Hi Jonas, a moulding shop we supply makes rectangular display frames, open in the middle, and wants an air-operated gripper for its handling robot. It should go inside the frame and hold it by the inner rim, because the outside is the show surface. The openings run from 660 by 380 to 700 by 410 mm, and the heaviest frame is 3.4 kg, lifted at up to half a g. Frames come off about 50 °C warmer than the cold sample used for setting. The walls are thin: they give 1 mm for every 10 N, and they mark if any one spot gets more than 80 N. I want 20 mm of travel at each gripping point, because the robot can be 8 mm off as it goes in. Gripping or letting go may take half a second, without a bang.

The rims have steps and clips, so a setter with hex keys must be able to place each gripping point on its own. He needs 25 mm along the wall without touching the hoses, and 80 mm when the job changes and he hoses it up afresh. The robot's wrist is ISO 9409-1-100-6-M8. It brings 6 bar from its own valve in 6 mm hose, and there is to be no wiring on the gripper. Keep the gripper under 8.5 kg and within 190 mm from the wrist face to its highest point, hoses included. An emergency stop mustn't drop the frame.

We'd sell about 20 a year to this shop and others like it, so I'm aiming at €2,000 each in parts and labour. We're a small milling shop: the mill takes plate up to 600 by 400 mm, there's no money for moulds or dies, and one fitter builds the lot with hand tools.

## Design

**How many places to push, and how hard**

The frame hangs on friction at its inner rim. A 3.4 kg frame lifted at half a g needs 3.4 × 9.81 × 1.5 = 50 N of hold. Plastic on a hard jaw may give a friction of 0.25, but with draft on the wall I count on an effective 0.15. The wall allows 80 N at one spot.

A 12 mm piston at 6 bar pushes 0.6 × π × 12² / 4 = 68 N, and about 61 N after seal friction. Four such jaws hold 4 × 61 × 0.15 = 37 N, which is too little. A 16 mm bore would make four enough, but it pushes 121 N and marks the wall. Six small jaws hold 55 N, with a tenth in hand. Eight hold 73 N, about twice the frame's weight, and put two jaws on every side. I take eight, and face them with rubber to reach the 100 N that the trade asks.

One central cylinder with links to all the jaws would save seven cylinders. But linked jaws move equally, and these walls have steps and give. With a piston each, every jaw stops where its own wall is and presses with the same force.

The setter places each jaw to meet the cold sample at half stroke. That leaves 10 mm a side for going in. The other 10 mm follows the wall: 350 mm × 50 K × 0.0001 = 1.75 mm of warm growth, plus 6.8 mm of give at 68 N. The sum is 8.6 mm, so with the frame centred no piston lands on its bumper.

**Sixteen settings without sixteen slides**

Each jaw has to move along its wall and towards it. Bought dovetail stages would do that, but sixteen at even €60 are €960, half the budget. Crossing slots do it for the cost of milling. The frame has pairs of slots along each side, 22 mm apart. Each cylinder sits on a bracket with two slots of its own, 23 mm apart. Four M5 screws go through the four crossings into a nut plate below and lock both settings at once. At 2 N m a screw pulls about 2 / (0.2 × 0.005) = 2000 N. Four of them at a friction of 0.15 resist 1200 N, against a push of 68 N.

A loosened bracket must not swing. The nut plate has two keys, 5.9 wide and 16 long, in the frame's 6 mm slots, which allow 0.1 / 16 = 0.36°. The bracket's slots are only 5.2 wide, so the 5 mm screws allow 0.2 / 22 = 0.52°. Together that is under 1°. The narrow slot also gives the outer screws, which have no washers, about 12 mm² to bear on. If the thread is slippery the pull rises to 2700 N, which is 225 MPa there. 6061-T6 stands that, but not much more, so the slot's upper lips get no chamfer and the torque matters.

**A plate that goes inside the work**

A single plate reaching all the walls would be near 700 mm long, too big for our mill. The frame is therefore an H of 470 × 348 × 10 mm, and the brackets carry the cylinders out beyond it. Slotted 40 mm profile would need corner joints and add 30 mm of height, which makes 196.5 mm on the same adapter. In steel the same plate would weigh 6.5 kg; in aluminium 6061 it is 2.2 kg.

Two end jaws push back with 136 N, 34 mm above the plate's mid-plane: 4.6 N m. The weakest section, through the rail slots, has 348 − 2 × 156 = 36 mm left, so its modulus is 36 × 10² / 6 = 600 mm³ and the stress 7.7 MPa, counting nothing for the brackets and nut plates that bridge the slots. The frame is milled from plate. It is drilled from below first, then screwed down through its own six web holes and cut out from above.

The brackets are 40 × 10 mm flat bar, milled in two set-ups: four of 120 mm for the sides, three of 147 and one of 125 for the ends. The cylinder screws sink 5.5 mm into the underside, so the 5 mm heads pass over the frame.

**Getting to the wrist screws**

The adapter is a 120 mm square plate, 15 thick, with two webs that lift the frame 80 mm. The height limit would allow 103 mm of web; 80 gives a hand room between plate and frame. The webs stand 80 mm apart, so two of the wrist's six threads fall beside them, where the heads would hit. I use the other four. Their screws go in at the webs' open ends, and a straight key reaches them through the frame's centre windows.

With the wrist level, the 9.8 kg above the webs pulls sideways with 144 N at 1.5 g. Each web takes 72 N × 40 mm = 2.9 N m on about 1700 mm³, or 1.7 MPa. Dowels place every joint of the adapter. Where two dowels share a joint between web and plate, or across the webs to the frame, one of them sits in a slot, so small errors of pitch don't jam it.

**Cylinders, jaws and air**

I buy the cylinders with their guides built in: 12 mm bore, 20 mm stroke, two 8 mm rods in bronze bushes 28 mm long. Boring guides ourselves would cost more than the cylinder at 160 a year. With the jaw right out, its 6 N share of the frame acts 54 mm in front of the bushes, and the push acts 6 mm off the axis. That is 0.34 + 0.41 = 0.75 N m, or a couple of 27 N shared by two rods. At full stroke the rods still fill their bushes but for the last 1.3 mm.

The jaws are milled from phenolic laminate, which stands the warm frame and is kinder to it than bare metal. A rubber strip of 28 × 6 × 4 mm, its ends cut round, is pressed and glued 2 mm deep into a pocket in each tip, because hard tips would hold only 73 N. The pocket is closed all round, so the strip can't creep out sideways. The strips press with 68 / (22 × 6 + π × 6² / 4) = 0.42 MPa.

Every port in use has a speed controller that throttles the outgoing air, so the jaws can be made to move together and land softly. Sixteen 6 × 4 mm polyurethane tubes run to four bought five-way manifolds. The left and right manifolds spread the jaws; the two in the middle release them. Each has one free socket for the robot's hose, which comes up through the window beside it. All ports are on the fixed cylinder bodies, so no tube moves with a jaw. Tubes bend only when a bracket is set; they have slack for that, and no bend is under 18 mm radius. Cable ties hold tubes and manifolds to the frame's bars.

**Building it with one pair of hands**

Each bracket is built up on the bench with its cylinder, jaw and controllers, and so is the adapter. The eight nut plates are laid out and the frame is lowered onto their keys. The fitter then needs one hand to hold a unit and one to drive its four screws. The adapter, manifolds, tubes and ties follow, and the wrist screws come last. In service, four screws and two tubes free a whole unit.

**Against the brief**

- Frame of 3.4 kg at half a g: to be tested, and only at the full 6 bar, for the friction is an estimate. Hard tips would hold 73 N against 50 N, but the trade asks a friction grip for twice the load. That takes an effective 100 / (8 × 61) = 0.21 at least. Draft takes 0.25 − 0.15 = 0.10 of it, so the rubber's own friction must be 0.31. Dry rubber on plastic may give 0.5, which would hold 8 × 61 × 0.40 = 195 N. That is with the frame lying flat. Held upright, opposed jaws balance each other, and besides the cylinders' own drag only the friction of the other four jaws keeps it from sinking until pistons land; that is to be tested too. At 0.21 those four hold 51 N, half of what the trade asks, so it may sink. But once the lower pistons land, the upper two jaws bear it with 2 × 61 = 122 N, above the 100 N asked, so carrying upright needs no better facing. The fitting instructions call for a pressure switch at the robot's valve that frees the lift only at 6 bar.
- Openings: at half stroke the side jaws reach 175 to 211 mm from the middle and the long end brackets 310 to 373; 190 to 205 and 330 to 350 are needed. Met one setting at a time. The short end bracket stops at 351, with 1 mm to spare. Several units moved together, with their tubes on, are to be tested, above all at the smallest opening.
- Along the wall, hoses left on: met as drawn, with 29.5 mm at the tightest unit.
- Along the wall, hoses laid afresh: met at the ends if the side units are first set inward, missed at the sides. The slots give 96 mm there, but the tail of a long end bracket stops a side unit after about 56 mm at the smallest opening and 76 mm at the largest. All end brackets must be shorter: 125 mm still reaches and gives 56 + 22 = 78 mm, and the last 2 mm have to be found at their slots' ends. The two left units are drawn with their cylinders 280 mm out, past the 259 mm that such a bracket allows, so they must move in and their four hoses be laid anew.
- Travel 20 mm: met.
- Entry error 8 mm: to be tested for going in. The jaws have 10 mm a side, and the outermost hose loop, on the right, reaches about 321 mm from the middle as drawn, with its unit set for the largest opening. At the smallest it must stay inside 330 − 8 = 322 mm, but there its unit sits 20 mm further in, and the slack may push the loop out. If it does, it must be tied back. If the frame is held fast, gripping is missed unless the robot is back within 1.4 mm of the middle before the jaws spread, for the far ones run out of stroke. I must ask the shop whether its robot can do that.
- Push at one spot: met, 68 N.
- Half a second: 20 mm at a gentle 50 mm/s takes 0.4 s. To be tested.
- Wrist, air supply and no wiring: met once two tees for 6 mm hose are in the box; the parts list still lacks them. They go on at the valve, where each splits one of its two air lines to feed two of the four free sockets.
- Mass: met. My first estimate was 7 kg; adding up the pieces gives about 7.6 kg.
- Height: met as drawn, 166.5 mm to the needle knobs. Hose loops that rise when a unit is moved in are to be tested.
- Emergency stop: missed. The cylinders have no brake, and nothing on the gripper locks their air in. The robot's valve must keep its position without power and have a check valve in its supply, and a burst hose can still drop the frame. A piloted check valve at each rear port, opened by the release air and with a hand vent, must lock the air in; its room and price are to be worked out.
- €2,000: not costed; the prices of all parts and the hours of milling and fitting must be added up before release. Slots in place of stages, bought cylinders and parts cut from stock all serve it.

One limit I accept: the knobs stand 27.5 mm above the jaws, so this gripper suits only work that is open in the middle.

The shorter end brackets, the piloted check valves and the two tees are not in the model yet. They, the open tests, the costing and the shop's answer on centring hold up its release.

design.py (build123d, millimetres) builds the pieces and their assembly, and ends with product, the parts list, where each made piece names the folder of its shop programs. Its other words: bodies: what moves as one, the first standing still; joins: how the copies of a body hold; joints: a tree, each at 0 in the pose drawn; stops: copies that meet at the end of a range; order: each copy with the way it comes from, and how far; show: about six seconds of the product at work; stands: false if it is held, hung or bolted down; mounted: what a wall, door or bench holds; slings: cloth or cord fast to two bodies; part_of: the larger machine; in_place: wound, tied or threaded where it sits; carries: the load of its use; yearly: how many are made in a year; spec: the ratings, loads, sizes and flows of such a product; drives: what moves each axis; tools: tool points with their payload. Part 1 of 2:

FILE: design.py
"""Eight-jaw pneumatic gripper: an H frame, eight adjustable brackets, and eight guide cylinders whose jaws spread inside a moulding."""

import functools
import math

from build123d import *


# All screws go in with medium threadlocker: 18 N m in the robot's wrist, 3.5 in the webs, 3 under the cylinders, 2 in the brackets' slots and 1 on the jaws
# Screws: (thread, pitch, tap drill, clearance hole, head diameter, head height, key)
M3 = (3, 0.5, 2.5, 3.4, 5.5, 3, 2.5)
M4 = (4, 0.7, 3.3, 4.5, 7, 4, 3)
M5 = (5, 0.8, 4.2, 5.5, 8.5, 5, 4)
M8 = (8, 1.25, 6.8, 9, 13, 8, 6)
NEEDLE_THREAD = (3, 0.35)
WASHER_BORE, WASHER_D, WASHER_T = 5.3, 10, 1
LEAD_IN = 0.3
SLIP = 0.05  # play of a sliding fit. A dowel is shut in between two blind holes: H7/m6 in one piece, sliding in the one that comes off

# Frame
FRAME_L, FRAME_W, FRAME_T = 470, 348, 10
RAIL_W, MIDDLE_W, CORNER_R = 58, 208, 4
BAR = 10  # half the width of the two bars that cross in the middle
WINDOW_X, WINDOW_Y, WINDOW_R = (50, 175), (BAR, 35), 3
CENTRE_WINDOW_X, CENTRE_WINDOW_Y = (BAR, 30), (BAR, 82)
FRAME_SLOT_W, SLOT_PITCH = 6, 22
SIDE_SLOTS_Y, RAIL_SLOTS_X = [(inner, inner + SLOT_PITCH) for inner in (57, 192)]
RAIL_SLOT_Y = (11, 167)

# Robot adapter: two webs on a plate
WEB_X, WEB_T, WEB_H = 40, 10, 80
WEB_TOP_L = 152
WEB_TOP_SCREWS = (-68, 0, 68)
WEB_FOOT_SCREWS = (-45, 45)
# Each joint has two dowels, one in a round hole and one in a slot that points at it: two at each web's foot, and one on top of each web for the frame
WEB_TOP_PIN, WEB_FOOT_PINS, PIN_SLOT_L = 34, (-25, 25), 6
WEB_PIN_D, WEB_PIN_L, WEB_PIN_SET = 4, 12, 7  # diameter, length, depth in the web
WEB_SCREW_L, WEB_THREAD, WEB_DRILLED = 20, 14, 18
PIN_ROOM = 1  # under the end of a dowel
PIN_SEAT_DEPTH = WEB_PIN_L - WEB_PIN_SET + PIN_ROOM
PLATE_SIZE, PLATE_T = 120, 15
PLATE_WINDOW, PLATE_WINDOW_R = (30, 64), 5
PLATE_COUNTERBORE_D, PLATE_COUNTERBORE_DEPTH = 10, 6
# Robot wrist ISO 9409-1-100-6-M8, held by the four of its six threads that lie between the webs. The screws go in at the webs' open ends,
# and a straight key reaches them through the frame's centre windows, clear of manifolds, tubes and ties
WRIST_PCD, WRIST_ANGLES, WRIST_RECESS_D, SPIGOT_H = 100, (60, 120, 240, 300), 63, 4
WRIST_SCREW_L, WRIST_COUNTERBORE_D, WRIST_COUNTERBORE_DEPTH = 20, 15, 7
WRIST_PIN_D, WRIST_PIN_L, WRIST_PIN_DEPTH = 8, 14, 7
WRIST_HOLES = [(WRIST_PCD / 2 * math.cos(math.radians(a)), WRIST_PCD / 2 * math.sin(math.radians(a))) for a in WRIST_ANGLES]
WRIST_Z = WRIST_SCREW_L + WRIST_COUNTERBORE_DEPTH - PLATE_T  # the plate's underside, above the tips of these screws
DECK_Z = WRIST_Z + PLATE_T + WEB_H + FRAME_T  # top of the frame

# Guide cylinder, 12 mm bore, 20 mm stroke; x runs outward from its rear face
CYL_L, CYL_W, CYL_H = 49, 58, 26
BORE, ROD_D, STROKE = 12, 6, 20
GUIDE_Y, GUIDE_D, BUSH_D, BUSH_X = 20.5, 8, 10, (20, 48)
MOUNT_X, MOUNT_Y, MOUNT_THREAD = (24, 44), 11.5, 10
MOUNT_COUNTERBORE_D, MOUNT_COUNTERBORE_DEPTH = 7.5, 4.5
MOUNT_PIN_X, PIN_D, PIN_L, PIN_DEPTH = 34, 3, 10, 6  # dowels of foot and end plate
PORT_X, PORT_Y, PORT_DEPTH, PASSAGE_D = (7, 38), 18, 5, 2
PLUG_X, PLUG_D, PLUG_H, PLUG_SEAT = (17, 38), 7.5, 2, 1
SIDE_RECESS, SIDE_RECESS_H = 2.5, 17
BODY_CHAMFER = 0.6
SWITCH_GROOVE_Y, SWITCH_GROOVE_MOUTH, SWITCH_GROOVE_D, SWITCH_GROOVE_DEPTH = 4, 3, 4, 2.8
T_SLOT_Y, T_SLOT_NECK, T_SLOT_HEAD, T_SLOT_DEPTH = 18.5, (4, 6), (6, 3), 3.5
MARK_GROOVE_Y, MARK_GROOVE_SIZE = 25.5, 1
CORNER_HOLES, CORNER_HOLE_DEPTH, REAR_PIN_DEPTH = (50, 18), 10, 4
COVER_D, RING_GROOVE_D, RING_T = 14, 14.6, 1
COVER_X, COLLAR_X = (2, 5.5), (39.5, 47)
BUMPER_T, PISTON_L = 1, 12
PISTON_X = COVER_X[1] + BUMPER_T
END_PLATE_X, END_PLATE_T, END_PLATE_W, END_PLATE_H = 54, 8, 56, 22
JAW_HOLES = (48, 14)
CENTRE_HOLE_D = 2.5  # in the guide rods' tails
BOLT_L, BOLT_SINK, ROD_THREAD = 10, 4.5, 8  # the end plate's bolts
PRESSURE_BAR = 6
PUSH = round(PRESSURE_BAR / 10 * math.pi * BORE**2 / 4)  # N
RATED_PUSH = round(0.7 * PUSH)

# Jaw
JAW_FLANGE_T, JAW_L, NOSE_W, NOSE_T = 6, 20, 33, 10  # JAW_L counts to the face of the rubber
FACING_L, FACING_W, FACING_T, FACING_SET = 28, 6, 4, 2  # a rubber strip with round ends, and its depth in a pocket in the nose's tip
NOSE_ROOT_R, NOSE_CHAMFER = 2, 0.5
JAW_SCREW_L, JAW_PIN_DEPTH = 12, 4.5  # the dowel holes are flat-bottomed, to leave a wall of 1.5

# Brackets and their nut plates. A bracket is set by hand along its own two slots and along two slots of the frame;
# four screws through the crossings draw a nut plate against the frame's underside and lock both settings.
# The plate's keys run in the frame's slots and its screws in the bracket's close slots, so a loosened bracket stays square within 1 degree.
# Set each jaw to meet the work at half stroke. The 10 mm that are left follow a warm moulding (1.7 a jaw at 50 K) and a wall that gives (6.8 at 10 N/mm),
# so no piston lands on its bumper. The jaws take the work where its mould or nest holds it, and each pair of sides keeps it from sliding along the other.
BRACKET_W, BRACKET_T = 40, 10
BRACKET_SLOT_W = 5.2  # its upper lips have no chamfer: a bare screw head bears on 12 mm2 of them, with 225 MPa at most
SIDE_BRACKET_L, LONG_BRACKET_L, SHORT_BRACKET_L = 120, 147, 125
BRACKET_FRONT = CYL_L + 1  # leaves a wall beside the front counterbores
BRACKET_SLOT_START = 8  # from the inner end
BRACKET_SLOT_END = 8  # under the cylinder
BRACKET_COUNTERBORE_D, BRACKET_COUNTERBORE_DEPTH = 9, 5.5  # the heads sink in and pass over the frame
BRACKET_SCREW_L, CYLINDER_SCREW_L = 30, 12
NUT_PLATE_L, NUT_PLATE_W, NUT_PLATE_T = 35, 34, 10
KEY_L, KEY_W, KEY_H, KEY_CHAMFER = 16, FRAME_SLOT_W - 2 * SLIP, 4, 0.5

# Push-in fittings and tube
TUBE_D, TUBE_BORE, TUBE_INSERT = 6, 4, 13
COLLAR_D, COLLAR_T, SOCKET_D, SOCKET_SETBACK = 13.5, 2.6, 12.5, 4.5
CARTRIDGE_D, CARTRIDGE_DEPTH = 10, 10.8
ELBOW_Z, ELBOW_REACH, BANJO_D, BANJO_Z, STEM_D = 7.5, 20.5, 9.5, (1.5, 12), 6.5
STEM_THREAD, STEM_HEX, STEM_HEX_T, STEM_TOP = 3.5, 8, 3.5, 17
LOCK_NUT_HEX, LOCK_NUT_T, KNOB_D, KNOB_Z = 6.5, 2, 5.5, (22, 25.5)
NEEDLE_D, NEEDLE_Z, NEEDLE_SEAL_Z, SEAT_D, SEAT_Z = NEEDLE_THREAD[0], 12, 10.8, 2.4, 6.5
GALLERY_D, GALLERY_Z, LIP_Z, STEM_SEALS_Z = 8, (3.4, 9.5), (5.2, 6.6), (2.5, 10.8)
CROSS_HOLES = ((4.2, 1.4), (8.2, 2.2))  # height and size
MANIFOLD_L, BARREL_D, BRANCH_PITCH, BRANCH_REACH = 69, 12, 14, 22
BRANCHES = [k * BRANCH_PITCH for k in (-1, 0, 1)]
BRANCH_SHOULDER = 7
EAR_AT, EAR_R, EAR_T = (23, 9.5), 3.2, 4
MANIFOLD_Z = COLLAR_D / 2
TIE_W, TIE_T, TIE_HEAD, TIE_OFFSET = 3, 1, (5, 3.5, 4.5), 22

# Where each unit is set: x and y of the cylinder's rear face, heading, stroke out, and the headings of the rear and front elbows
STATIONS = {
    "far left side": (-118, 118, 90, 0, (4, 27)),
    "far right side": (95, 118, 90, 0, (25, 172)),
    "near left side": (-97, -102, -90, 0, (-52, -30)),
    "near right side": (121, -91, -90, 0, (183, 190)),
    "far left end": (-280, 136, 180, 0, (10, -50)),
    "near left end": (-280, -123, 180, 0, (0, 22)),
    "far right end": (221, 136, 0, 18, (-26, -42)),
    "near right end": (258, -124, 0, 0, (36, 68)),
}
# Where a tie, a tied tube, a manifold or a neighbour ends a hand setting before its slot does: mm from the place as set, or None.
# Each setting runs through its range with the others as set, and with all tubes left in their sockets and ties.
CROWDED = {
    "far left side shift": (-13, 16.5),
    "far left side reach": (-23, None),
    "far right side shift": (None, 9),
    "near left side shift": (-61, None),
    "near right side shift": (None, 37),
    "far left end shift": (-103, None),
    "far left end reach": (-45, None),
    "near left end shift": (None, 30.5),
    "far right end shift": (-92, None),
    "near right end shift": (None, 91),
}
# x, y, heading, and the rise of the branches in degrees. The outer two spread the jaws, the middle two release them.
MANIFOLDS = {"left": (-148, 1, 0, 18), "right": (148, 1, 0, 18), "far": (0, COLLAR_D / 2, 0, 0), "near": (0, -COLLAR_D / 2, 180, 0)}
END_A, BRANCH_A, BRANCH_B, BRANCH_C, END_B = range(5)
REAR, FRONT = range(2)
INLETS = {"left": END_B, "right": END_A, "far": BRANCH_C, "near": BRANCH_A}

# Each tube by its unit and port: its manifold and socket, and the points that it passes above the frame's top.
# No bend is under 18 mm radius, against kinks
# Tubes that cross a bracket's way arch over it and its screws, each has slack for the ends of both settings, and none lies before an inlet
ROUTES = {
    ("far left side", REAR): ("left", BRANCH_B, [(-140, 38, 16), (-119, 43, 14), (-91, 46, 14), (-80, 47, 14), (-66, 54, 17), (-58, 73, 25), (-63, 99, 34), (-84, 120, 41)]),
    ("far left side", FRONT): ("far", BRANCH_A, [(-7, 53, 5), (-4, 77, 3), (-7, 108, 6), (-16, 137, 10), (-35, 159, 19), (-62, 169, 31), (-89, 170, 40)]),
    ("far right side", REAR): ("right", BRANCH_B, [(154, 48, 17), (162, 71, 23), (169, 96, 27), (166, 122, 34), (148, 139, 38), (121, 142, 41)]),
    ("far right side", FRONT): ("far", BRANCH_B, [(2, 53, 6), (3, 77, 4), (-1, 102, 10), (-2, 127, 19), (10, 149, 29), (32, 160, 38)]),
    ("near left side", REAR): ("left", BRANCH_C, [(-127, 36, 19), (-110, 41, 21), (-80, 39, 13), (-60, 37, 9), (-41, 33, 11), (-21, 23, 17), (-4, 5, 22), (6, -21, 18), (6, -51, 4), (5, -73, 10), (9, -97, 14), (5, -124, 22), (-15, -141, 30), (-44, -141, 39)]),
    ("near left side", FRONT): ("near", BRANCH_C, [(-5, -51, 13), (5, -77, 19), (15, -97, 17), (11, -129, 22), (-5, -153, 32), (-34, -159, 38)]),
    ("near right side", REAR): ("right", BRANCH_A, [(121, 43, 16), (92, 48, 15), (70, 34, 15), (57, 12, 16), (48, -13, 17), (42, -40, 19), (45, -66, 24), (61, -87, 32), (87, -97, 40)]),
    ("near right side", FRONT): ("near", BRANCH_B, [(0, -39, 5), (-1, -51, 3), (-1, -60, 3), (15, -97, 9), (29, -124, 23), (44, -141, 49), (87, -142, 53)]),
    ("far left end", REAR): ("left", BRANCH_A, [(-168, 35, 22), (-187, 39, 32), (-205, 51, 31), (-205, 68, 25), (-189, 80, 21), (-172, 89, 18), (-164, 103, 14), (-168, 133, 15), (-180, 153, 18), (-195, 161, 20), (-213, 157, 23), (-231, 142, 31)]),
    ("far left end", FRONT): ("far", END_A, [(-56, 5, 8), (-79, -2, 11), (-108, -11, 15), (-140, -13, 17), (-170, -11, 15), (-195, -7, 11), (-214, 0, 10), (-238, 14, 22), (-253, 25, 43), (-273, 47, 56), (-287, 71, 51)]),
    ("near left end", REAR): ("left", END_A, [(-203, 3, 5), (-214, 3, 4), (-238, -12, 4), (-238, -42, 4), (-223, -56, 6), (-207, -71, 13), (-201, -95, 24), (-211, -129, 38), (-239, -142, 43)]),
    ("near left end", FRONT): ("near", END_B, [(-56, -6, 6), (-79, -6, 5), (-102, -9, 6), (-131, -10, 9), (-165, -10, 9), (-192, -8, 5), (-214, -4, 3), (-233, -19, 5), (-226, -49, 11), (-207, -71, 20), (-201, -97, 33), (-216, -115, 42), (-242, -124, 44), (-273, -128, 43)]),
    ("far right end", REAR): ("right", BRANCH_C, [(173, 41, 19), (198, 50, 20), (229, 56, 17), (259, 65, 16), (282, 84, 26), (284, 110, 39), (268, 132, 44)]),
    ("far right end", FRONT): ("far", END_B, [(46, 6, 5), (58, 4, 4), (79, -3, 10), (117, -13, 14), (158, -18, 14), (193, -11, 13), (214, -1, 9), (233, 0, 11), (252, 0, 14), (271, 8, 18), (288, 26, 24), (300, 52, 31), (302, 82, 37), (294, 113, 42)]),
    ("near right end", REAR): ("right", END_B, [(199, 1, 6), (214, 3, 4), (246, 9, 4), (275, 11, 5), (302, 1, 11), (316, -23, 21), (317, -53, 29), (306, -78, 31)]),
    ("near right end", FRONT): ("near", END_A, [(46, -6, 6), (58, -5, 5), (84, -7, 3), (122, -10, 8), (151, -9, 10), (169, -9, 10), (191, -9, 6), (214, -4, 3), (238, 1, 5), (272, 4, 10), (302, -7, 20), (315, -33, 32), (313, -59, 40)]),
}

# Ties round tubes: the axis that the tubes run along, the place on it, the edges of the frame's bar (if any), the tubes (the tie bears on the first), and the side of its head.
# Where the tubes arch, the tie is left long; that of the left window stands out of its bracket's way
SLOT_END_SAG = (FRAME_SLOT_W - math.sqrt(FRAME_SLOT_W**2 - TIE_W**2)) / 2
SLOT_BRIDGE = (-RAIL_SLOT_Y[0] - SLOT_END_SAG, RAIL_SLOT_Y[0] + SLOT_END_SAG)
TUBE_TIES = {
    "left rail": ("X", -RAIL_SLOTS_X[1], SLOT_BRIDGE, [("far left end", FRONT), ("near left end", REAR), ("near left end", FRONT)], 70),
    "right rail": ("X", RAIL_SLOTS_X[1], SLOT_BRIDGE, [("far right end", FRONT), ("near right end", REAR), ("near right end", FRONT)], 90),
    "left bar": ("X", -79, (-BAR, BAR), [("far left end", FRONT), ("near left end", FRONT)], 90),
    "right bar": ("X", 58, (-BAR, BAR), [("far right end", FRONT), ("near right end", FRONT)], 90),
    "left window": ("X", -80, (WINDOW_Y[1], SIDE_SLOTS_Y[0] - FRAME_SLOT_W / 2), [("near left side", REAR), ("far left side", REAR)], 110),
    "far corner": ("X", FRAME_SLOT_W / 2 - WINDOW_X[1], (SIDE_SLOTS_Y[1] + FRAME_SLOT_W / 2 - SLOT_END_SAG, MIDDLE_W / 2), [("far left end", REAR)], 90),
    "near rail": ("Y", -71, (-RAIL_SLOTS_X[1] + FRAME_SLOT_W / 2, -RAIL_SLOTS_X[0] - FRAME_SLOT_W / 2), [("near left end", REAR), ("near left end", FRONT)], 70),
    "far bar": ("Y", 77, (-BAR, BAR), [("far left side", FRONT), ("far right side", FRONT)], 110),
    "near bar": ("Y", -51, (-BAR, BAR), [("near left side", REAR), ("near right side", FRONT)], 160),
    "near bundle": ("Y", -97, None, [("near left side", REAR), ("near left side", FRONT), ("near right side", FRONT)], 60),
}

SIDES = (-1, 1)
QUARTERS = [(sx, sy) for sx in SIDES for sy in SIDES]
DOWNWARD = Rot(X=180)
ABOVE = (Align.CENTER, Align.CENTER, Align.MIN)
BELOW = (Align.CENTER, Align.CENTER, Align.MAX)


def middle(span):
    return (span[0] + span[1]) / 2


def extent(span):
    return span[1] - span[0]


def turned(points, axis=Axis.X):
    """A round piece from its half section: (x, radius) about X, or (radius, z) about Z."""
    with BuildPart() as piece:
        with BuildSketch(Plane.XY if axis == Axis.X else Plane.XZ):
            Polygon(*points, align=None)
        revolve(axis=axis)
    return piece.part


def sleeve(bore, d, x0, x1):
    return turned([(x0, bore / 2), (x1, bore / 2), (x1, d / 2), (x0, d / 2)])


def o_ring(bore, cord, x=0):
    """A rubber ring about X at its free size, so that it stands into what squeezes it."""
    with BuildPart() as ring:
        with BuildSketch():
            with Locations((x, (bore + cord) / 2)):
                Circle(cord / 2)
        revolve(axis=Axis.X)
    return ring.part


def dowel_slot():
    """The room for a dowel that is free along X, with its lead-in; z = 0 is its mouth."""
    with BuildPart() as room:
        with BuildSketch():
            SlotOverall(PIN_SLOT_L, WEB_PIN_D + SLIP)
        extrude(amount=-PIN_SEAT_DEPTH)
        with BuildSketch():
            SlotOverall(PIN_SLOT_L + 2 * LEAD_IN, WEB_PIN_D + SLIP + 2 * LEAD_IN)
        extrude(amount=-LEAD_IN, taper=45)
    return room.part


# Made pieces


def make_frame():
    """The H frame; z = 0 is its top."""
    with BuildPart() as frame:
        with BuildSketch() as plan:
            Rectangle(FRAME_L, MIDDLE_W)
            with GridLocations(FRAME_L - RAIL_W, 0, 2, 1):
                Rectangle(RAIL_W, FRAME_W)
            fillet([v for v in plan.vertices() if abs(abs(v.Y) - MIDDLE_W / 2) < 0.01 and abs(v.X) < FRAME_L / 2 - 1], CORNER_R)
            for along, across in ((WINDOW_X, WINDOW_Y), (CENTRE_WINDOW_X, CENTRE_WINDOW_Y)):
                with GridLocations(2 * middle(along), 2 * middle(across), 2, 2):
                    RectangleRounded(extent(along), extent(across), WINDOW_R, mode=Mode.SUBTRACT)
            for y in SIDE_SLOTS_Y:
                with GridLocations(2 * middle(WINDOW_X), 2 * y, 2, 2):
                    SlotOverall(extent(WINDOW_X), FRAME_SLOT_W, mode=Mode.SUBTRACT)
            for x in RAIL_SLOTS_X:
                with GridLocations(2 * x, 2 * middle(RAIL_SLOT_Y), 2, 2):
                    SlotOverall(extent(RAIL_SLOT_Y), FRAME_SLOT_W, rotation=90, mode=Mode.SUBTRACT)
        extrude(amount=-FRAME_T)
        with Locations(*[(side * WEB_X, y) for side in SIDES for y in WEB_TOP_SCREWS]):
            Hole(M5[3] / 2)
        with Locations(Pos(-WEB_X, WEB_TOP_PIN, -FRAME_T) * DOWNWARD):
            CounterSinkHole((WEB_PIN_D + SLIP) / 2, WEB_PIN_D / 2 + LEAD_IN, PIN_SEAT_DEPTH, 90)
        with Locations(Pos(WEB_X, WEB_TOP_PIN, -FRAME_T) * DOWNWARD):
            add(dowel_slot(), mode=Mode.SUBTRACT)
    return frame.part


def make_bracket(length):
    """A slotted bar; x = 0 is the rear face of its cylinder, z = 0 its underside."""
    slot = (BRACKET_FRONT - length + BRACKET_SLOT_START, BRACKET_SLOT_END)
    with BuildPart() as bracket:
        with BuildSketch():
            with Locations((BRACKET_FRONT - length / 2, 0)):
                Rectangle(length, BRACKET_W)
            with Locations(*[(middle(slot), side * MOUNT_Y) for side in SIDES]):
                SlotCenterToCenter(extent(slot), BRACKET_SLOT_W, mode=Mode.SUBTRACT)
        extrude(amount=BRACKET_T)
        with Locations(*[Pos(x, side * MOUNT_Y, 0) * DOWNWARD for x in MOUNT_X for side in SIDES]):
            CounterBoreHole(M5[3] / 2, BRACKET_COUNTERBORE_D / 2, BRACKET_COUNTERBORE_DEPTH)  # foot pattern of the MGP12 cylinder
        with Locations(*[(MOUNT_PIN_X, side * MOUNT_Y, BRACKET_T) for side in SIDES]):
            CounterSinkHole(PIN_D / 2, PIN_D / 2 + LEAD_IN, PIN_DEPTH, 90)
    return bracket.part


def make_side_bracket():
    return make_bracket(SIDE_BRACKET_L)


def make_long_end_bracket():
    return make_bracket(LONG_BRACKET_L)


def make_short_end_bracket():
    return make_bracket(SHORT_BRACKET_L)


def make_jaw():
    """A flange with a nose along its upper edge; z = 0 lies on the cylinder's end plate, +Y is up."""
    with BuildPart() as jaw:
        with BuildSketch():
            Rectangle(END_PLATE_W, END_PLATE_H)
        extrude(amount=JAW_FLANGE_T)
        with BuildSketch(Plane.XZ.offset(-END_PLATE_H / 2)) as plan:
            for width, length in ((END_PLATE_W, JAW_FLANGE_T), (NOSE_W, JAW_L - FACING_T + FACING_SET)):
                Rectangle(width, length, align=(Align.CENTER, Align.MIN))
            fillet(plan.vertices().group_by(Axis.Y)[1].sort_by(Axis.X)[1:3], NOSE_ROOT_R)
        extrude(amount=NOSE_T)
        chamfer(jaw.edges().group_by(Axis.Z)[-1], NOSE_CHAMFER)
        with BuildSketch(Plane.XY.offset(JAW_L - FACING_T)):  # pocket of the rubber strip
            with Locations((0, (END_PLATE_H - NOSE_T) / 2)):
                SlotOverall(FACING_L, FACING_W)
        extrude(amount=FACING_T, mode=Mode.SUBTRACT)
        with GridLocations(*JAW_HOLES, 2, 2):
            Hole(M4[3] / 2)  # end plate pattern of the MGP12 cylinder
        with Locations(*[Location((side * MOUNT_Y, 0, 0), (180, 0, 0)) for side in SIDES]):
            CounterSinkHole((PIN_D + SLIP) / 2, PIN_D / 2 + LEAD_IN, JAW_PIN_DEPTH, 90)
    return jaw.part


def make_nut_plate():
    """Takes a bracket's four screws under the frame, with a key in each of the frame's two slots; z = 0 bears on the frame."""
    with BuildPart() as plate:
        with BuildSketch():
            Rectangle(NUT_PLATE_L, NUT_PLATE_W)
        extrude(amount=-NUT_PLATE_T)
        with GridLocations(2 * MOUNT_Y, SLOT_PITCH, 2, 2):
            CounterSinkHole(M5[0] / 2, M5[0] / 2 + LEAD_IN, counter_sink_angle=90)
        with BuildSketch():
            with GridLocations(0, SLOT_PITCH, 1, 2):
                Rectangle(KEY_L, KEY_W)
        extrude(amount=KEY_H)
        chamfer(plate.edges().group_by(Axis.Z)[-1], KEY_CHAMFER)
    return plate.part


def make_web():
    """Stands between robot plate and frame; z = 0 is its foot."""
    with BuildPart() as web:
        with BuildSketch(Plane.XZ):
            Polygon((-PLATE_SIZE / 2, 0), (PLATE_SIZE / 2, 0), (WEB_TOP_L / 2, WEB_H), (-WEB_TOP_L / 2, WEB_H), align=None)
        extrude(amount=WEB_T / 2, both=True)
        for edge, screws, pins in ((Pos(0, 0, WEB_H), WEB_TOP_SCREWS, [WEB_TOP_PIN]), (DOWNWARD, WEB_FOOT_SCREWS, WEB_FOOT_PINS)):
            with Locations(edge):
                with Locations(*[(x, 0) for x in screws]):
                    CounterSinkHole(M5[0] / 2, M5[0] / 2 + LEAD_IN, WEB_THREAD, 90)
                    Cylinder(M5[2] / 2, WEB_DRILLED, align=BELOW, mode=Mode.SUBTRACT)
                with Locations(*[(x, 0) for x in pins]):
                    CounterSinkHole(WEB_PIN_D / 2, WEB_PIN_D / 2 + LEAD_IN, WEB_PIN_SET + PIN_ROOM, 90)
    return web.part


def make_robot_plate():
    """Goes on the robot's wrist; z = 0 bears on the wrist's face."""
    with BuildPart() as plate:
        with BuildSketch():
            Rectangle(PLATE_SIZE, PLATE_SIZE)
        extrude(amount=PLATE_T)
        Cylinder((WRIST_RECESS_D - SLIP) / 2, SPIGOT_H, align=BELOW)  # centres in the wrist's recess, ISO 9409-1-100-6-M8
        chamfer(plate.edges().group_by(Axis.Z)[0], LEAD_IN)
        with BuildSketch():
            RectangleRounded(*PLATE_WINDOW, PLATE_WINDOW_R)
        extrude(amount=PLATE_T, both=True, mode=Mode.SUBTRACT)
        with Locations(DOWNWARD):
            with Locations((0, WRIST_PCD / 2)):
                CounterSinkHole(WRIST_PIN_D / 2, WRIST_PIN_D / 2 + LEAD_IN, WRIST_PIN_DEPTH + PIN_ROOM, 90)
            with Locations(*[(side * WEB_X, y) for side in SIDES for y in WEB_FOOT_SCREWS]):
                CounterBoreHole(M5[3] / 2, PLATE_COUNTERBORE_D / 2, PLATE_COUNTERBORE_DEPTH)
        with Locations((0, 0, PLATE_T)):
            with Locations(*WRIST_HOLES):
                CounterBoreHole(M8[3] / 2, WRIST_COUNTERBORE_D / 2, WRIST_COUNTERBORE_DEPTH)
            with Locations(*[(side * WEB_X, WEB_FOOT_PINS[1]) for side in SIDES]):
                CounterSinkHole((WEB_PIN_D + SLIP) / 2, WEB_PIN_D / 2 + LEAD_IN, PIN_SEAT_DEPTH, 90)
            with Locations(*[Location((side * WEB_X, WEB_FOOT_PINS[0]), 90) for side in SIDES]):
                add(dowel_slot(), mode=Mode.SUBTRACT)
    return plate.part


# Standard parts


def make_cap_screw(size, length):
    d, pitch, _, _, head_d, head_h, key = size
    with BuildPart() as screw:
        with BuildSketch(Plane.XZ):
            Polygon((0, -length), (d * 0.38, -length), (d / 2, d * 0.12 - length), (d / 2, 0), (head_d / 2, 0), (head_d / 2, head_h * 0.9), (head_d / 2 - head_h * 0.1, head_h), (0, head_h), align=None)
        revolve(axis=Axis.Z)
        with BuildSketch(Plane.XY.offset(head_h)):
            RegularPolygon(key / 2, 6, major_radius=False)
        extrude(amount=-head_h * 0.55, mode=Mode.SUBTRACT)
    return screw.part


def make_jaw_facing():
    """A rubber strip; z = 0 lies on the floor of its pocket."""
    with BuildPart() as facing:
        with BuildSketch():
            SlotOverall(FACING_L, FACING_W)
        extrude(amount=FACING_T)
    return facing.part


def make_washer():
    return turned([(WASHER_BORE / 2, 0), (WASHER_D / 2, 0), (WASHER_D / 2, WASHER_T), (WASHER_BORE / 2, WASHER_T)], Axis.Z)


def make_dowel(d, length):
    return turned([(0, 0), (d * 0.4, 0), (d / 2, d * 0.1), (d / 2, length - d * 0.1), (d * 0.4, length), (0, length)], Axis.Z)


# The bought guide cylinder. Most of its parts share one origin: the middle of the rear face, with the rod retracted.


def make_cylinder_body():
    with BuildPart() as body:
        with BuildSketch(Plane.YZ) as section:
            Rectangle(CYL_W, CYL_H)
            chamfer(section.vertices(), BODY_CHAMFER)
            for side in SIDES:
                with Locations(Location((side * CYL_W / 2, 0), side * 90)):
                    Trapezoid(SIDE_RECESS_H, SIDE_RECESS, 45, align=(Align.CENTER, Align.MIN), mode=Mode.SUBTRACT)
            for sy, sz in QUARTERS:
                with Locations((sy * SWITCH_GROOVE_Y, sz * CYL_H / 2)):
                    Rectangle(SWITCH_GROOVE_MOUTH, SWITCH_GROOVE_D, mode=Mode.SUBTRACT)
                    with Locations((0, -sz * SWITCH_GROOVE_DEPTH)):
                        Circle(SWITCH_GROOVE_D / 2, mode=Mode.SUBTRACT)
            for sy, sz in ((-1, 1), (-1, -1), (1, -1)):
                with Locations((sy * T_SLOT_Y, sz * CYL_H / 2)):
                    Rectangle(*T_SLOT_NECK, mode=Mode.SUBTRACT)
                    with Locations((0, -sz * T_SLOT_DEPTH)):
                        Rectangle(*T_SLOT_HEAD, mode=Mode.SUBTRACT)
            with Locations((MARK_GROOVE_Y, CYL_H / 2)):
                Rectangle(MARK_GROOVE_SIZE, MARK_GROOVE_SIZE, rotation=45, mode=Mode.SUBTRACT)
            Circle(BORE / 2, mode=Mode.SUBTRACT)
            with GridLocations(2 * GUIDE_Y, 0, 2, 1):
                Circle(BUSH_D / 2, mode=Mode.SUBTRACT)
        extrude(amount=CYL_L)
        with BuildSketch():  # seats of cover and collar, and the grooves of their rings
            for span, d in (((0, COVER_X[1]), COVER_D), ((COLLAR_X[0], CYL_L), COVER_D), ((COVER_X[0] - RING_T, COVER_X[0]), RING_GROOVE_D), ((COLLAR_X[1], COLLAR_X[1] + RING_T), RING_GROOVE_D)):
                with Locations((span[0], 0)):
                    Rectangle(extent(span), d / 2, align=Align.MIN)
        revolve(axis=Axis.X, mode=Mode.SUBTRACT)
        with Locations(Location((0, 0, 0), (0, -90, 0))):
            with GridLocations(CORNER_HOLES[1], CORNER_HOLES[0], 2, 2):
                Cylinder(M4[2] / 2, CORNER_HOLE_DEPTH, align=BELOW, mode=Mode.SUBTRACT)
            with GridLocations(0, 2 * MOUNT_Y, 1, 2):
                Cylinder(PIN_D / 2, REAR_PIN_DEPTH, align=BELOW, mode=Mode.SUBTRACT)
        with Locations(*[(x, side * MOUNT_Y, CYL_H / 2) for x in MOUNT_X for side in SIDES]):
            CounterBoreHole(M5[2] / 2, MOUNT_COUNTERBORE_D / 2, MOUNT_COUNTERBORE_DEPTH)
        with Locations(*[(x, side * MOUNT_Y, -CYL_H / 2) for x in MOUNT_X for side in SIDES]):
            Cylinder(M5[0] / 2, MOUNT_THREAD, align=ABOVE, mode=Mode.SUBTRACT)
        with Locations(*[(MOUNT_PIN_X, side * MOUNT_Y, -CYL_H / 2) for side in SIDES]):
            Cylinder((PIN_D + SLIP) / 2, PIN_DEPTH, align=ABOVE, mode=Mode.SUBTRACT)
        for x in PORT_X:
            knee = Vector(x, PORT_Y, CYL_H / 2 - PORT_DEPTH)
            with Locations(knee):
                Cylinder(M5[0] / 2, PORT_DEPTH, align=ABOVE, mode=Mode.SUBTRACT)
            with Locations(Plane((x, 0, 0), z_dir=knee - Vector(x, 0, 0))):  # the drilling from port to bore
                Cylinder(PASSAGE_D / 2, math.hypot(knee.Y, knee.Z) + 1, align=ABOVE, mode=Mode.SUBTRACT)
        with Locations(*[Location((x, CYL_W / 2 - SIDE_RECESS, 0), (-90, 0, 0)) for x in PLUG_X]):  # spare side ports, without their drillings
            Cylinder(M5[0] / 2, PLUG_SEAT, align=BELOW, mode=Mode.SUBTRACT)
    return body.part


def make_port_plug():
    with BuildPart() as plug:
        with BuildSketch(Plane.XZ):
            Polygon((0, -PLUG_SEAT), (M5[0] / 2, -PLUG_SEAT), (M5[0] / 2, 0), (PLUG_D / 2, 0), (PLUG_D / 2, PLUG_H - 0.5), (PLUG_D / 2 - 0.5, PLUG_H), (0, PLUG_H), align=None)
        revolve(axis=Axis.Z)
        with BuildSketch(Plane.XY.offset(PLUG_H)):
            RegularPolygon(M3[6] / 2, 6, major_radius=False)
        extrude(amount=-1.5, mode=Mode.SUBTRACT)
    return plug.part


def make_guide_bush():
    return sleeve(GUIDE_D + SLIP, BUSH_D, *BUSH_X)


def make_rear_cover():
    # with a groove for its O-ring
    x0, x1 = COVER_X
    r = COVER_D / 2
    return turned([(x0, 0), (x1, 0), (x1, r), (x0 + 2.7, r), (x0 + 2.7, r - 1), (x0 + 0.9, r - 1), (x0 + 0.9, r), (x0, r)])


def make_rod_collar():
    # carries the rod's bush, its seal and an O-ring
    x0, x1 = COLLAR_X
    r, rod = COVER_D / 2, ROD_D / 2
    return turned([(x0, rod + 1), (x0 + 4, rod + 1), (x0 + 4, rod + 2), (x0 + 6.5, rod + 2), (x0 + 6.5, rod + 0.2), (x1, rod + 0.2), (x1, r), (x0 + 2.7, r), (x0 + 2.7, r - 1), (x0 + 0.9, r - 1), (x0 + 0.9, r), (x0, r)])


def make_rod_bush():
    return sleeve(ROD_D + SLIP, ROD_D + 2, COLLAR_X[0], COLLAR_X[0] + 4)


def make_rod_seal():
    # a U-cup, open toward the pressure
    x, rod = COLLAR_X[0] + 4.2, ROD_D / 2
    return turned([(x, rod - 0.2), (x + 0.6, rod - 0.2), (x + 2.3, rod + 0.1), (x + 2.3, rod + 1.9), (x + 0.6, rod + 2.2), (x, rod + 2.2), (x, rod + 1.6), (x + 1.3, rod + 1), (x, rod + 0.4)])


def make_cover_o_ring():
    return o_ring(COVER_D - 2, 1.2, 1.8)


def make_retaining_ring():
    """DIN 472, 14 x 1."""
    with BuildPart() as ring:
        with BuildSketch(Plane.YZ):
            Circle(RING_GROOVE_D / 2)
            with Locations((0, 0.4)):
                Circle(5.7, mode=Mode.SUBTRACT)
            with Locations((0, COVER_D / 2)):
                Rectangle(4, 6, mode=Mode.SUBTRACT)
            with Locations(*[(side * 2.9, 4.6) for side in SIDES]):
                Circle(1.5)
                Circle(0.6, mode=Mode.SUBTRACT)
        extrude(amount=RING_T)
    return ring.part


def make_bumper():
    return sleeve(ROD_D, BORE - 2, 0, BUMPER_T)


def make_piston():
    # with a spigot for the magnet and a groove for the seal
    x, r = PISTON_X, BORE / 2 - 0.1
    return turned([(x + 2, 2), (x + PISTON_L, 2), (x + PISTON_L, r - 0.9), (x + 10, r - 0.9), (x + 10, r), (x + 9, r), (x + 9, 4.2), (x + 6.4, 4.2), (x + 6.4, r), (x + 5, r), (x + 5, 3.5), (x + 2, 3.5)])


def make_piston_seal():
    return o_ring(8.4, 2.1, PISTON_X + 7.7)


def make_piston_magnet():
    return sleeve(7, BORE - 0.5, PISTON_X + 2, PISTON_X + 5)


def make_piston_rod():
    # its tail is riveted over the piston
    x, rod = PISTON_X, ROD_D / 2
    return turned([(x - 0.6, 0), (END_PLATE_X - ROD_THREAD, 0), (END_PLATE_X - ROD_THREAD, M3[0] / 2), (END_PLATE_X, M3[0] / 2), (END_PLATE_X, rod), (x + PISTON_L, rod), (x + PISTON_L, 2), (x + 2, 2), (x + 2, 5), (x, 5), (x, rod), (x - 0.6, rod)])


def make_guide_rod():
    r = GUIDE_D / 2
    return turned([(CENTRE_HOLE_D, 0), (END_PLATE_X - ROD_THREAD, 0), (END_PLATE_X - ROD_THREAD, M4[0] / 2), (END_PLATE_X, M4[0] / 2), (END_PLATE_X, r), (1.3, r), (0.5, r - 0.8), (0.5, CENTRE_HOLE_D / 2)])


def make_end_plate():
    face = Plane.YZ.offset(END_PLATE_X + END_PLATE_T)
    with BuildPart() as plate:
        with BuildSketch(face):
            Rectangle(END_PLATE_W, END_PLATE_H)
        extrude(amount=-END_PLATE_T)
        with Locations(face):
            with GridLocations(*JAW_HOLES, 2, 2):
                Hole(M4[0] / 2)
            with GridLocations(2 * GUIDE_Y, 0, 2, 1):
                CounterBoreHole(M4[3] / 2, M4[4] / 2 + 0.25, BOLT_SINK)
            CounterBoreHole(M3[3] / 2, M3[4] / 2 + 0.25, BOLT_SINK)
            with GridLocations(2 * MOUNT_Y, 0, 2, 1):
                Cylinder(PIN_D / 2, PIN_DEPTH, align=BELOW, mode=Mode.SUBTRACT)
    return plate.part


# The bought fittings. A socket's parts lie along -X from the face of its release collar.


def socket_bore():
    r = CARTRIDGE_D / 2
    return turned([(-TUBE_INSERT, 0), (0, 0), (0, r), (-CARTRIDGE_DEPTH, r), (-CARTRIDGE_DEPTH, TUBE_D / 2), (-TUBE_INSERT, TUBE_D / 2)])


def make_release_collar():
    """Its barb keeps it in the grab ring; pressed in, its tip lifts the teeth off the tube."""
    r, tube = COLLAR_D / 2, TUBE_D / 2 + 0.1
    return turned([(-7, tube), (-0.4, tube), (0, tube + 0.4), (0, r - 0.5), (-0.5, r), (-COLLAR_T, r), (-COLLAR_T, 3.8), (-6, 3.8), (-6, 4.2), (-7, 3.6)])


def make_grab_ring():
    # the collar's guide, with the teeth that hold the tube drawn as one lip
    r, rim = CARTRIDGE_D / 2, -COLLAR_T - 0.5
    return turned([(-8, TUBE_D / 2), (-7.7, TUBE_D / 2), (-7.3, 4.3), (-6, 4.3), (-6, 3.8), (rim, 3.8), (rim, SOCKET_D / 2), (-SOCKET_SETBACK, SOCKET_D / 2), (-SOCKET_SETBACK, r), (-8, r)])


def make_tube_seal():
    return o_ring(TUBE_D - 0.3, 2.4, 1.4 - CARTRIDGE_DEPTH)


def make_controller_body():
    """The swivelling elbow; z = 0 is the cylinder's top."""
    mouth = ELBOW_REACH - SOCKET_SETBACK
    with BuildPart() as elbow:
        with BuildSketch(Plane.XY.offset(BANJO_Z[0])):
            Circle(BANJO_D / 2)
        extrude(amount=extent(BANJO_Z))
        with BuildSketch(Plane.XY.offset(ELBOW_Z)):
            Polygon((0, 0), (mouth, 0), (mouth, SOCKET_D / 2), (8.5, SOCKET_D / 2), (6, 4), (0, 4), align=None)
        revolve(axis=Axis((0, 0, ELBOW_Z), (1, 0, 0)))
        Hole(STEM_D / 2)
        with Locations((0, 0, middle(GALLERY_Z))):
            Cylinder(GALLERY_D / 2, extent(GALLERY_Z), mode=Mode.SUBTRACT)
        with Locations((0, 0, ELBOW_Z)):
            Cylinder(1.5, mouth, rotation=(0, 90, 0), align=ABOVE, mode=Mode.SUBTRACT)
        with Locations((ELBOW_REACH, 0, ELBOW_Z)):
            add(socket_bore(), mode=Mode.SUBTRACT)
    return elbow.part


def make_controller_stem():
    """Air goes in past the one-way seal and the lower cross hole; it comes out only through the needle's seat."""
    r = STEM_D / 2
    with BuildPart() as stem:
        with BuildSketch(Plane.XZ):
            Polygon((SEAT_D / 2, -STEM_THREAD), (M5[0] / 2, -STEM_THREAD), (M5[0] / 2, 0.8), (3.7, 0.8), (3.7, 0), (4.2, 0), (4.2, BANJO_Z[0]), (r, BANJO_Z[0]), (r, STEM_TOP),
                    (NEEDLE_D / 2, STEM_TOP), (NEEDLE_D / 2, GALLERY_Z[1]), (2, GALLERY_Z[1]), (2, SEAT_Z), (SEAT_D / 2, SEAT_Z), align=None)
            with Locations(*[(r, z) for z in STEM_SEALS_Z]):
                Rectangle(1.3, 1.1, mode=Mode.SUBTRACT)
            with Locations((r, middle(LIP_Z))):
                Rectangle(1, extent(LIP_Z), mode=Mode.SUBTRACT)
        revolve(axis=Axis.Z)
        with BuildSketch(Plane.XY.offset(BANJO_Z[1])):
            RegularPolygon(STEM_HEX / 2, 6, major_radius=False)
            Circle(NEEDLE_D / 2, mode=Mode.SUBTRACT)
        extrude(amount=STEM_HEX_T)
        for z, d in CROSS_HOLES:
            with Locations((0, 0, z)):
                Cylinder(d / 2, BANJO_D, rotation=(0, 90, 0), mode=Mode.SUBTRACT)
    return stem.part


def make_controller_needle():
    # set open; the knob's knurl is left off
    r, knob, groove = NEEDLE_D / 2, KNOB_D / 2, (NEEDLE_SEAL_Z - 0.5, NEEDLE_SEAL_Z + 0.5)
    return turned([(0, SEAT_Z + 0.8), (0.5, SEAT_Z + 0.8), (r, GALLERY_Z[1]), (r, groove[0]), (r - 0.6, groove[0]), (r - 0.6, groove[1]), (r, groove[1]), (r, KNOB_Z[0]),
                   (knob - 0.4, KNOB_Z[0]), (knob, KNOB_Z[0] + 0.4), (knob, KNOB_Z[1] - 0.4), (knob - 0.4, KNOB_Z[1]), (0, KNOB_Z[1])], Axis.Z)


def make_one_way_seal():
    # its lip points down, toward the cylinder
    r, lip, (z0, z1) = STEM_D / 2 - 0.5, GALLERY_D / 2 + 0.2, LIP_Z
    return turned([(r, z0), (r + 0.4, z0), (r + 0.6, z0 + 0.5), (lip - 0.3, z0), (lip, z0 + 0.2), (r + 0.6, z1), (r, z1)], Axis.Z)


def make_controller_lock_nut():
    with BuildPart() as nut:
        with BuildSketch(Plane.XY.offset(STEM_TOP)):
            RegularPolygon(LOCK_NUT_HEX / 2, 6, major_radius=False, rotation=30)
            Circle(NEEDLE_D / 2, mode=Mode.SUBTRACT)
        extrude(amount=LOCK_NUT_T)
    return nut.part


MANIFOLD_SOCKETS = [Location((-MANIFOLD_L / 2, 0, 0), 180), *[Location((x, BRANCH_REACH, 0), 90) for x in BRANCHES], Location((MANIFOLD_L / 2, 0, 0))]


def make_manifold_body():
    """Two sockets in line along X, and three branches along +Y."""
    end, bell = MANIFOLD_L / 2 - SOCKET_SETBACK, TIE_OFFSET + 2
    half = [(bell, BARREL_D / 2), (bell + 1, COLLAR_D / 2), (end, COLLAR_D / 2), (end, 0)]
    with BuildPart() as manifold:
        with BuildSketch():
            Polygon(*[(-x, r) for x, r in half[::-1]], *half, align=None)
        revolve(axis=Axis.X)
        with Locations(*[Location((x, 0, 0), (-90, 0, 0)) for x in BRANCHES]):
            Cylinder(BARREL_D / 2 - 0.5, BRANCH_REACH / 2, align=ABOVE)
            with Locations((0, 0, BRANCH_SHOULDER)):
                Cylinder(SOCKET_D / 2, BRANCH_REACH - SOCKET_SETBACK - BRANCH_SHOULDER, align=ABOVE)
        with BuildSketch():  # the web with its two fixing ears
            with Locations((0, EAR_AT[1])):
                SlotCenterToCenter(2 * EAR_AT[0], 2 * EAR_R)
            Rectangle(2 * EAR_AT[0], EAR_AT[1], align=(Align.CENTER, Align.MIN))
            with Locations(*[(side * EAR_AT[0], EAR_AT[1]) for side in SIDES]):
                Circle(EAR_R / 2, mode=Mode.SUBTRACT)
        extrude(amount=EAR_T / 2, both=True)
        Cylinder(TUBE_BORE / 2 + 0.5, MANIFOLD_L, rotation=(0, 90, 0), mode=Mode.SUBTRACT)
        with Locations(*[Location((x, 0, 0), (-90, 0, 0)) for x in BRANCHES]):
            Cylinder(TUBE_BORE / 2, BRANCH_REACH, align=ABOVE, mode=Mode.SUBTRACT)
        with Locations(*MANIFOLD_SOCKETS):
            add(socket_bore(), mode=Mode.SUBTRACT)
    return manifold.part


# Places, measured from the middle of the frame's top

DECK = Pos(0, 0, DECK_Z)


def bracket_at(unit):
    x, y, heading, *_ = STATIONS[unit]
    return Location((x, y, 0), heading)


def cylinder_at(unit):
    return bracket_at(unit) * Pos(0, 0, BRACKET_T + CYL_H / 2)


def slide_at(unit):
    return cylinder_at(unit) * Pos(STATIONS[unit][3], 0, 0)


def jaw_at(unit):
    return slide_at(unit) * Plane.YZ.offset(END_PLATE_X + END_PLATE_T).location


def crossings(unit):
    """Where the frame's two slots pass under a bracket, along the bracket; the inner one first."""
    x, y, heading, *_ = STATIONS[unit]
    return [slot - abs(y) for slot in SIDE_SLOTS_Y] if heading % 180 else [slot - abs(x) for slot in RAIL_SLOTS_X]


def controller_at(unit, port):
    return Location((cylinder_at(unit) * Pos(PORT_X[port], PORT_Y, CYL_H / 2)).position, STATIONS[unit][4][port])


def controller_socket(unit, port):
    return controller_at(unit, port) * Pos(ELBOW_REACH, 0, ELBOW_Z)


def manifold_at(name):
    x, y, heading, rise = MANIFOLDS[name]
    return Location((x, y, MANIFOLD_Z), heading) * Rot(X=rise)


# Tubes and ties


@functools.cache
def tube_stations(unit, port):
    """A tube's points from socket to socket, each with the way that the tube runs there."""
    manifold, socket, between = ROUTES[unit, port]
    start, end = Plane(manifold_at(manifold) * MANIFOLD_SOCKETS[socket]), Plane(controller_socket(unit, port))
    points = [start.origin, *map(Vector, between), end.origin]
    curve = Edge.make_spline(points, [start.x_dir, -end.x_dir], scale=False)
    return list(zip(points, [start.x_dir, *map(curve.tangent_at, points[1:-1]), -end.x_dir]))


@functools.cache
def tube_path(unit, port):
    """The middle line of a tube: straight inside both sockets, and two arcs from each point to the next."""
    stations = tube_stations(unit, port)
    (start, leaving), (end, arriving) = stations[0], stations[-1]
    edges = [Edge.make_line(start - leaving * TUBE_INSERT, start)]
    for (a, u), (b, v) in zip(stations, stations[1:]):
        chord = b - a
        along = chord.dot(u + v)
        leg = chord.dot(chord) / (along + math.sqrt(along**2 + 2 * (1 - u.dot(v)) * chord.dot(chord)))
        joint = (a + b + (u - v) * leg) / 2
        edges += [Edge.make_tangent_arc(a, u, joint), Edge.make_tangent_arc(b, -v, joint)]
    return Wire([*edges, Edge.make_line(end, end + arriving * TUBE_INSERT)])


def make_tube(unit, port):
    path = tube_path(unit, port)
    with BuildPart() as tube:
        with BuildSketch(Plane(path @ 0, z_dir=path % 0)):
            Circle(TUBE_D / 2)
            Circle(TUBE_BORE / 2, mode=Mode.SUBTRACT)
        sweep(path=path)
    return tube.part


def girth(rounds, grow):
    """The outline of a band drawn tight round circles (x, y, radius), grown outward."""
    def reach(c, angle):
        return c[0] * math.cos(angle) + c[1] * math.sin(angle) + c[2]

    def on(c, angle):
        return Vector(c[0] + (c[2] + grow) * math.cos(angle), c[1] + (c[2] + grow) * math.sin(angle))

    outermost = [max(rounds, key=lambda c: reach(c, math.radians(k + 0.5))) for k in range(360)]
    touched = [c for k, c in enumerate(outermost) if c != outermost[k - 1]]
    pairs = list(zip(touched, touched[1:] + touched[:1]))
    normals = [math.atan2(b[1] - a[1], b[0] - a[0]) - math.acos((a[2] - b[2]) / math.dist(a[:2], b[:2])) for a, b in pairs]
    edges = []
    for k, (a, b) in enumerate(pairs):
        if a[2] + grow:
            edges.append(Edge.make_three_point_arc(on(a, normals[k - 1]), on(a, normals[k] - (normals[k] - normals[k - 1]) % math.tau / 2), on(a, normals[k])))
        edges.append(Edge.make_line(on(a, normals[k]), on(b, normals[k])))
    return Face(Wire(edges))


def make_tie(rounds, bar, head_side):
    """A cable tie round circles and a bar of the frame, with its tail cut off; x is across, y up."""
    corners = [(x, y, 0) for x in bar or () for y in (0, -FRAME_T)]
    way = Vector(1, 0).rotate(Axis.Z, head_side)
    x, y, r = max(rounds + corners, key=lambda c: way.dot(Vector(c[:2])) + c[2])
    with BuildPart() as tie:
        extrude(girth(rounds + corners, TIE_T), TIE_W / 2, both=True)
        extrude(girth(rounds + corners, 0), TIE_W, both=True, mode=Mode.SUBTRACT)
        with Locations(Location(Vector(x, y) + way * (r + TIE_T / 2), head_side - 90)):
            Box(*TIE_HEAD, align=(Align.CENTER, Align.MIN, Align.CENTER))
    return tie.part


def tie_plane(axis, at):
    return Plane.YZ.offset(at) if axis == "X" else Plane.XZ.offset(-at)


def tied_rounds(name):
    """The tubes' sections under a tie; one that crosses at a slant is oval."""
    axis, at, bar, tubes, _ = TUBE_TIES[name]
    plane, rounds = tie_plane(axis, at), []
    for tube in tubes:
        point, heading = next((p, t) for p, t in tube_stations(*tube) if getattr(p, axis) == at)
        centre, way = plane.to_local_coords(point), plane.to_local_coords(plane.origin + heading)
        slant = Vector(way.X, way.Y)
        shift = slant.normalized() * (TUBE_D / 2 * (1 / abs(way.Z) - 1) + TIE_W / 2 * slant.length / abs(way.Z))
        rounds += [(centre.X + side * shift.X, centre.Y + side * shift.Y, TUBE_D / 2) for side in SIDES]
    return rounds


def make_tube_tie(name):
    _, _, bar, _, head_side = TUBE_TIES[name]
    return make_tie(tied_rounds(name), bar, head_side)


def manifold_rounds(*names):
    """The barrels and the ears' outer corners of manifolds, seen along the frame."""
    section = [(0, 0, BARREL_D / 2), *[(EAR_AT[1] + EAR_R, side * EAR_T / 2, 0) for side in SIDES]]
    return [(*tuple((manifold_at(name) * Pos(0, y, z)).position)[1:], r) for name in names for y, z, r in section]


def make_manifold_tie(*names):
    return make_tie(manifold_rounds(*names), (-BAR, BAR), 80)


UNITS = list(STATIONS)
PORTS = [(unit, port) for unit in UNITS for port in (REAR, FRONT)]
WRIST = Pos(0, 0, WRIST_Z)
WEBS = [WRIST * Location((side * WEB_X, 0, PLATE_T), 90) for side in SIDES]

if __name__ == "__main__":
    brackets = [DECK * bracket_at(unit) for unit in UNITS]
    cylinders = [DECK * cylinder_at(unit) for unit in UNITS]
    slides = [DECK * slide_at(unit) for unit in UNITS]
    jaws = [DECK * jaw_at(unit) for unit in UNITS]
    controllers = [DECK * controller_at(*port) for port in PORTS]
    controller_sockets = [DECK * controller_socket(*port) for port in PORTS]
    manifolds = [DECK * manifold_at(name) for name in MANIFOLDS]
    manifold_sockets = [place * socket for place in manifolds for socket in MANIFOLD_SOCKETS]
    clamps = [(place, crossings(unit)) for place, unit in zip(brackets, UNITS)]
    cylinder_feet = [place * Pos(x, side * MOUNT_Y, BRACKET_COUNTERBORE_DEPTH) * DOWNWARD for place in brackets for x in MOUNT_X for side in SIDES]
    bolt_seat = Pos(END_PLATE_X + END_PLATE_T - BOLT_SINK, 0, 0) * Rot(Y=90)
    web_screw, bracket_screw = make_cap_screw(M5, WEB_SCREW_L), make_cap_screw(M5, BRACKET_SCREW_L)
    collar, grab_ring, tube_seal = make_release_collar(), make_grab_ring(), make_tube_seal()

    def copies(piece, places, spots=(Location(),)):
        return [place * spot * piece for place in places for spot in spots]

    def tube_tie(name):
        return DECK * tie_plane(*TUBE_TIES[name][:2]).location * make_tube_tie(name)

    def manifold_ties(*names):
        return copies(make_manifold_tie(*names), [DECK * tie_plane("X", MANIFOLDS[names[0]][0] + side * TIE_OFFSET).location for side in SIDES])

    assembly = Compound(children=[
        WRIST * make_robot_plate(),  # Robot plate-1
        WRIST * Pos(0, -WRIST_PCD / 2, WRIST_PIN_DEPTH - WRIST_PIN_L) * make_dowel(WRIST_PIN_D, WRIST_PIN_L),  # Wrist dowel-1
        *copies(make_cap_screw(M8, WRIST_SCREW_L), [WRIST * Pos(x, y, PLATE_T - WRIST_COUNTERBORE_DEPTH) for x, y in WRIST_HOLES]),  # Wrist screw
        *copies(make_web(), WEBS),  # Web
        *copies(make_dowel(WEB_PIN_D, WEB_PIN_L), WEBS, [*(Pos(x, 0, WEB_PIN_SET - WEB_PIN_L) for x in WEB_FOOT_PINS), Pos(WEB_TOP_PIN, 0, WEB_H - WEB_PIN_SET)]),  # Web dowel
        *copies(web_screw, WEBS, [Pos(x, 0, PLATE_COUNTERBORE_DEPTH - PLATE_T) * DOWNWARD for x in WEB_FOOT_SCREWS]),  # Foot screw
        DECK * make_frame(),  # Frame-1
        *copies(web_screw, WEBS, [Pos(x, 0, WEB_H + FRAME_T) for x in WEB_TOP_SCREWS]),  # Frame screw
        *copies(make_side_bracket(), brackets[:4]),  # Side bracket
        *copies(make_long_end_bracket(), brackets[4:7]),  # Long end bracket
        brackets[7] * make_short_end_bracket(),  # Short end bracket-1
        *copies(make_nut_plate(), [place * Location((middle(xs), 0, -FRAME_T), 90) for place, xs in clamps]),  # Nut plate
        *copies(make_washer(), [place * Pos(xs[0], side * MOUNT_Y, BRACKET_T) for place, xs in clamps for side in SIDES]),  # Bracket washer
        *copies(bracket_screw, [place * Pos(xs[0], side * MOUNT_Y, BRACKET_T + WASHER_T) for place, xs in clamps for side in SIDES]),  # Inner bracket screw
        *copies(bracket_screw, [place * Pos(xs[1], side * MOUNT_Y, BRACKET_T) for place, xs in clamps for side in SIDES]),  # Bracket screw
        *copies(make_dowel(PIN_D, PIN_L), brackets, [Pos(MOUNT_PIN_X, side * MOUNT_Y, BRACKET_T - PIN_L / 2) for side in SIDES]),  # Cylinder dowel
        *copies(make_cap_screw(M5, CYLINDER_SCREW_L), cylinder_feet),  # Cylinder screw
        *copies(make_cylinder_body(), cylinders),  # Cylinder body
        *copies(make_guide_bush(), cylinders, [Pos(0, side * GUIDE_Y, 0) for side in SIDES]),  # Guide bush
        *copies(make_rear_cover(), cylinders),  # Rear cover
        *copies(make_rod_collar(), cylinders),  # Rod collar
        *copies(make_rod_bush(), cylinders),  # Rod bush
        *copies(make_rod_seal(), cylinders),  # Rod seal
        *copies(make_cover_o_ring(), cylinders, [Pos(x, 0, 0) for x in (COVER_X[0], COLLAR_X[0])]),  # Cover seal
        *copies(make_retaining_ring(), cylinders, [Pos(x, 0, 0) * Rot(X=-60) for x in (COVER_X[0] - RING_T, COLLAR_X[1])]),  # Retaining ring
        *copies(make_port_plug(), cylinders, [Location((x, CYL_W / 2 - SIDE_RECESS, 0), (-90, 0, 0)) for x in PLUG_X]),  # Port plug
        *copies(make_piston(), slides),  # Piston
        *copies(make_piston_seal(), slides),  # Piston seal
        *copies(make_piston_magnet(), slides),  # Piston magnet
        *copies(make_piston_rod(), slides),  # Piston rod
        *copies(make_bumper(), slides, [Pos(x, 0, 0) for x in (PISTON_X - BUMPER_T, PISTON_X + PISTON_L)]),  # Bumper
        *copies(make_guide_rod(), slides, [Pos(0, side * GUIDE_Y, 0) for side in SIDES]),  # Guide rod
        *copies(make_end_plate(), slides),  # End plate
        *copies(make_cap_screw(M3, BOLT_L), slides, [bolt_seat]),  # Piston rod bolt
        *copies(make_cap_screw(M4, BOLT_L), slides, [Pos(0, side * GUIDE_Y, 0) * bolt_seat for side in SIDES]),  # Guide rod bolt
        *copies(make_jaw_facing(), jaws, [Pos(0, (END_PLATE_H - NOSE_T) / 2, JAW_L - FACING_T)]),  # Jaw facing
        *copies(make_jaw(), jaws),  # Jaw
        *copies(make_dowel(PIN_D, PIN_L), jaws, [Pos(side * MOUNT_Y, 0, -PIN_DEPTH) for side in SIDES]),  # Jaw dowel
        *copies(make_cap_screw(M4, JAW_SCREW_L), jaws, [Pos(sx * JAW_HOLES[0] / 2, sy * JAW_HOLES[1] / 2, JAW_FLANGE_T) for sx, sy in QUARTERS]),  # Jaw screw
        *copies(make_controller_stem(), controllers),  # Controller stem
        *copies(make_controller_body(), controllers),  # Controller elbow
        *copies(make_controller_needle(), controllers),  # Controller needle
        *copies(make_controller_lock_nut(), controllers),  # Controller lock nut
        *copies(make_one_way_seal(), controllers),  # One-way seal
        *copies(o_ring(STEM_D - 1.3, 0.8), controllers, [Pos(0, 0, z) * Rot(Y=90) for z in STEM_SEALS_Z]),  # Stem seal
        *copies(o_ring(NEEDLE_D - 1.2, 0.7), controllers, [Pos(0, 0, NEEDLE_SEAL_Z) * Rot(Y=90)]),  # Needle seal
        *copies(o_ring(M5[0], 1), controllers, [Pos(0, 0, 0.4) * Rot(Y=90)]),  # Port seal
        *copies(collar, controller_sockets),  # Controller collar
        *copies(grab_ring, controller_sockets),  # Controller grab ring
        *copies(tube_seal, controller_sockets),  # Controller seal
        *copies(make_manifold_body(), manifolds),  # Manifold body
        *copies(collar, manifold_sockets),  # Manifold collar
        *copies(grab_ring, manifold_sockets),  # Manifold grab ring
        *copies(tube_seal, manifold_sockets),  # Manifold seal
        DECK * make_tube("far left side", REAR),  # Tube far left side rear-1
        DECK * make_tube("far left side", FRONT),  # Tube far left side front-1
        DECK * make_tube("far right side", REAR),  # Tube far right side rear-1
        DECK * make_tube("far right side", FRONT),  # Tube far right side front-1
        DECK * make_tube("near left side", REAR),  # Tube near left side rear-1
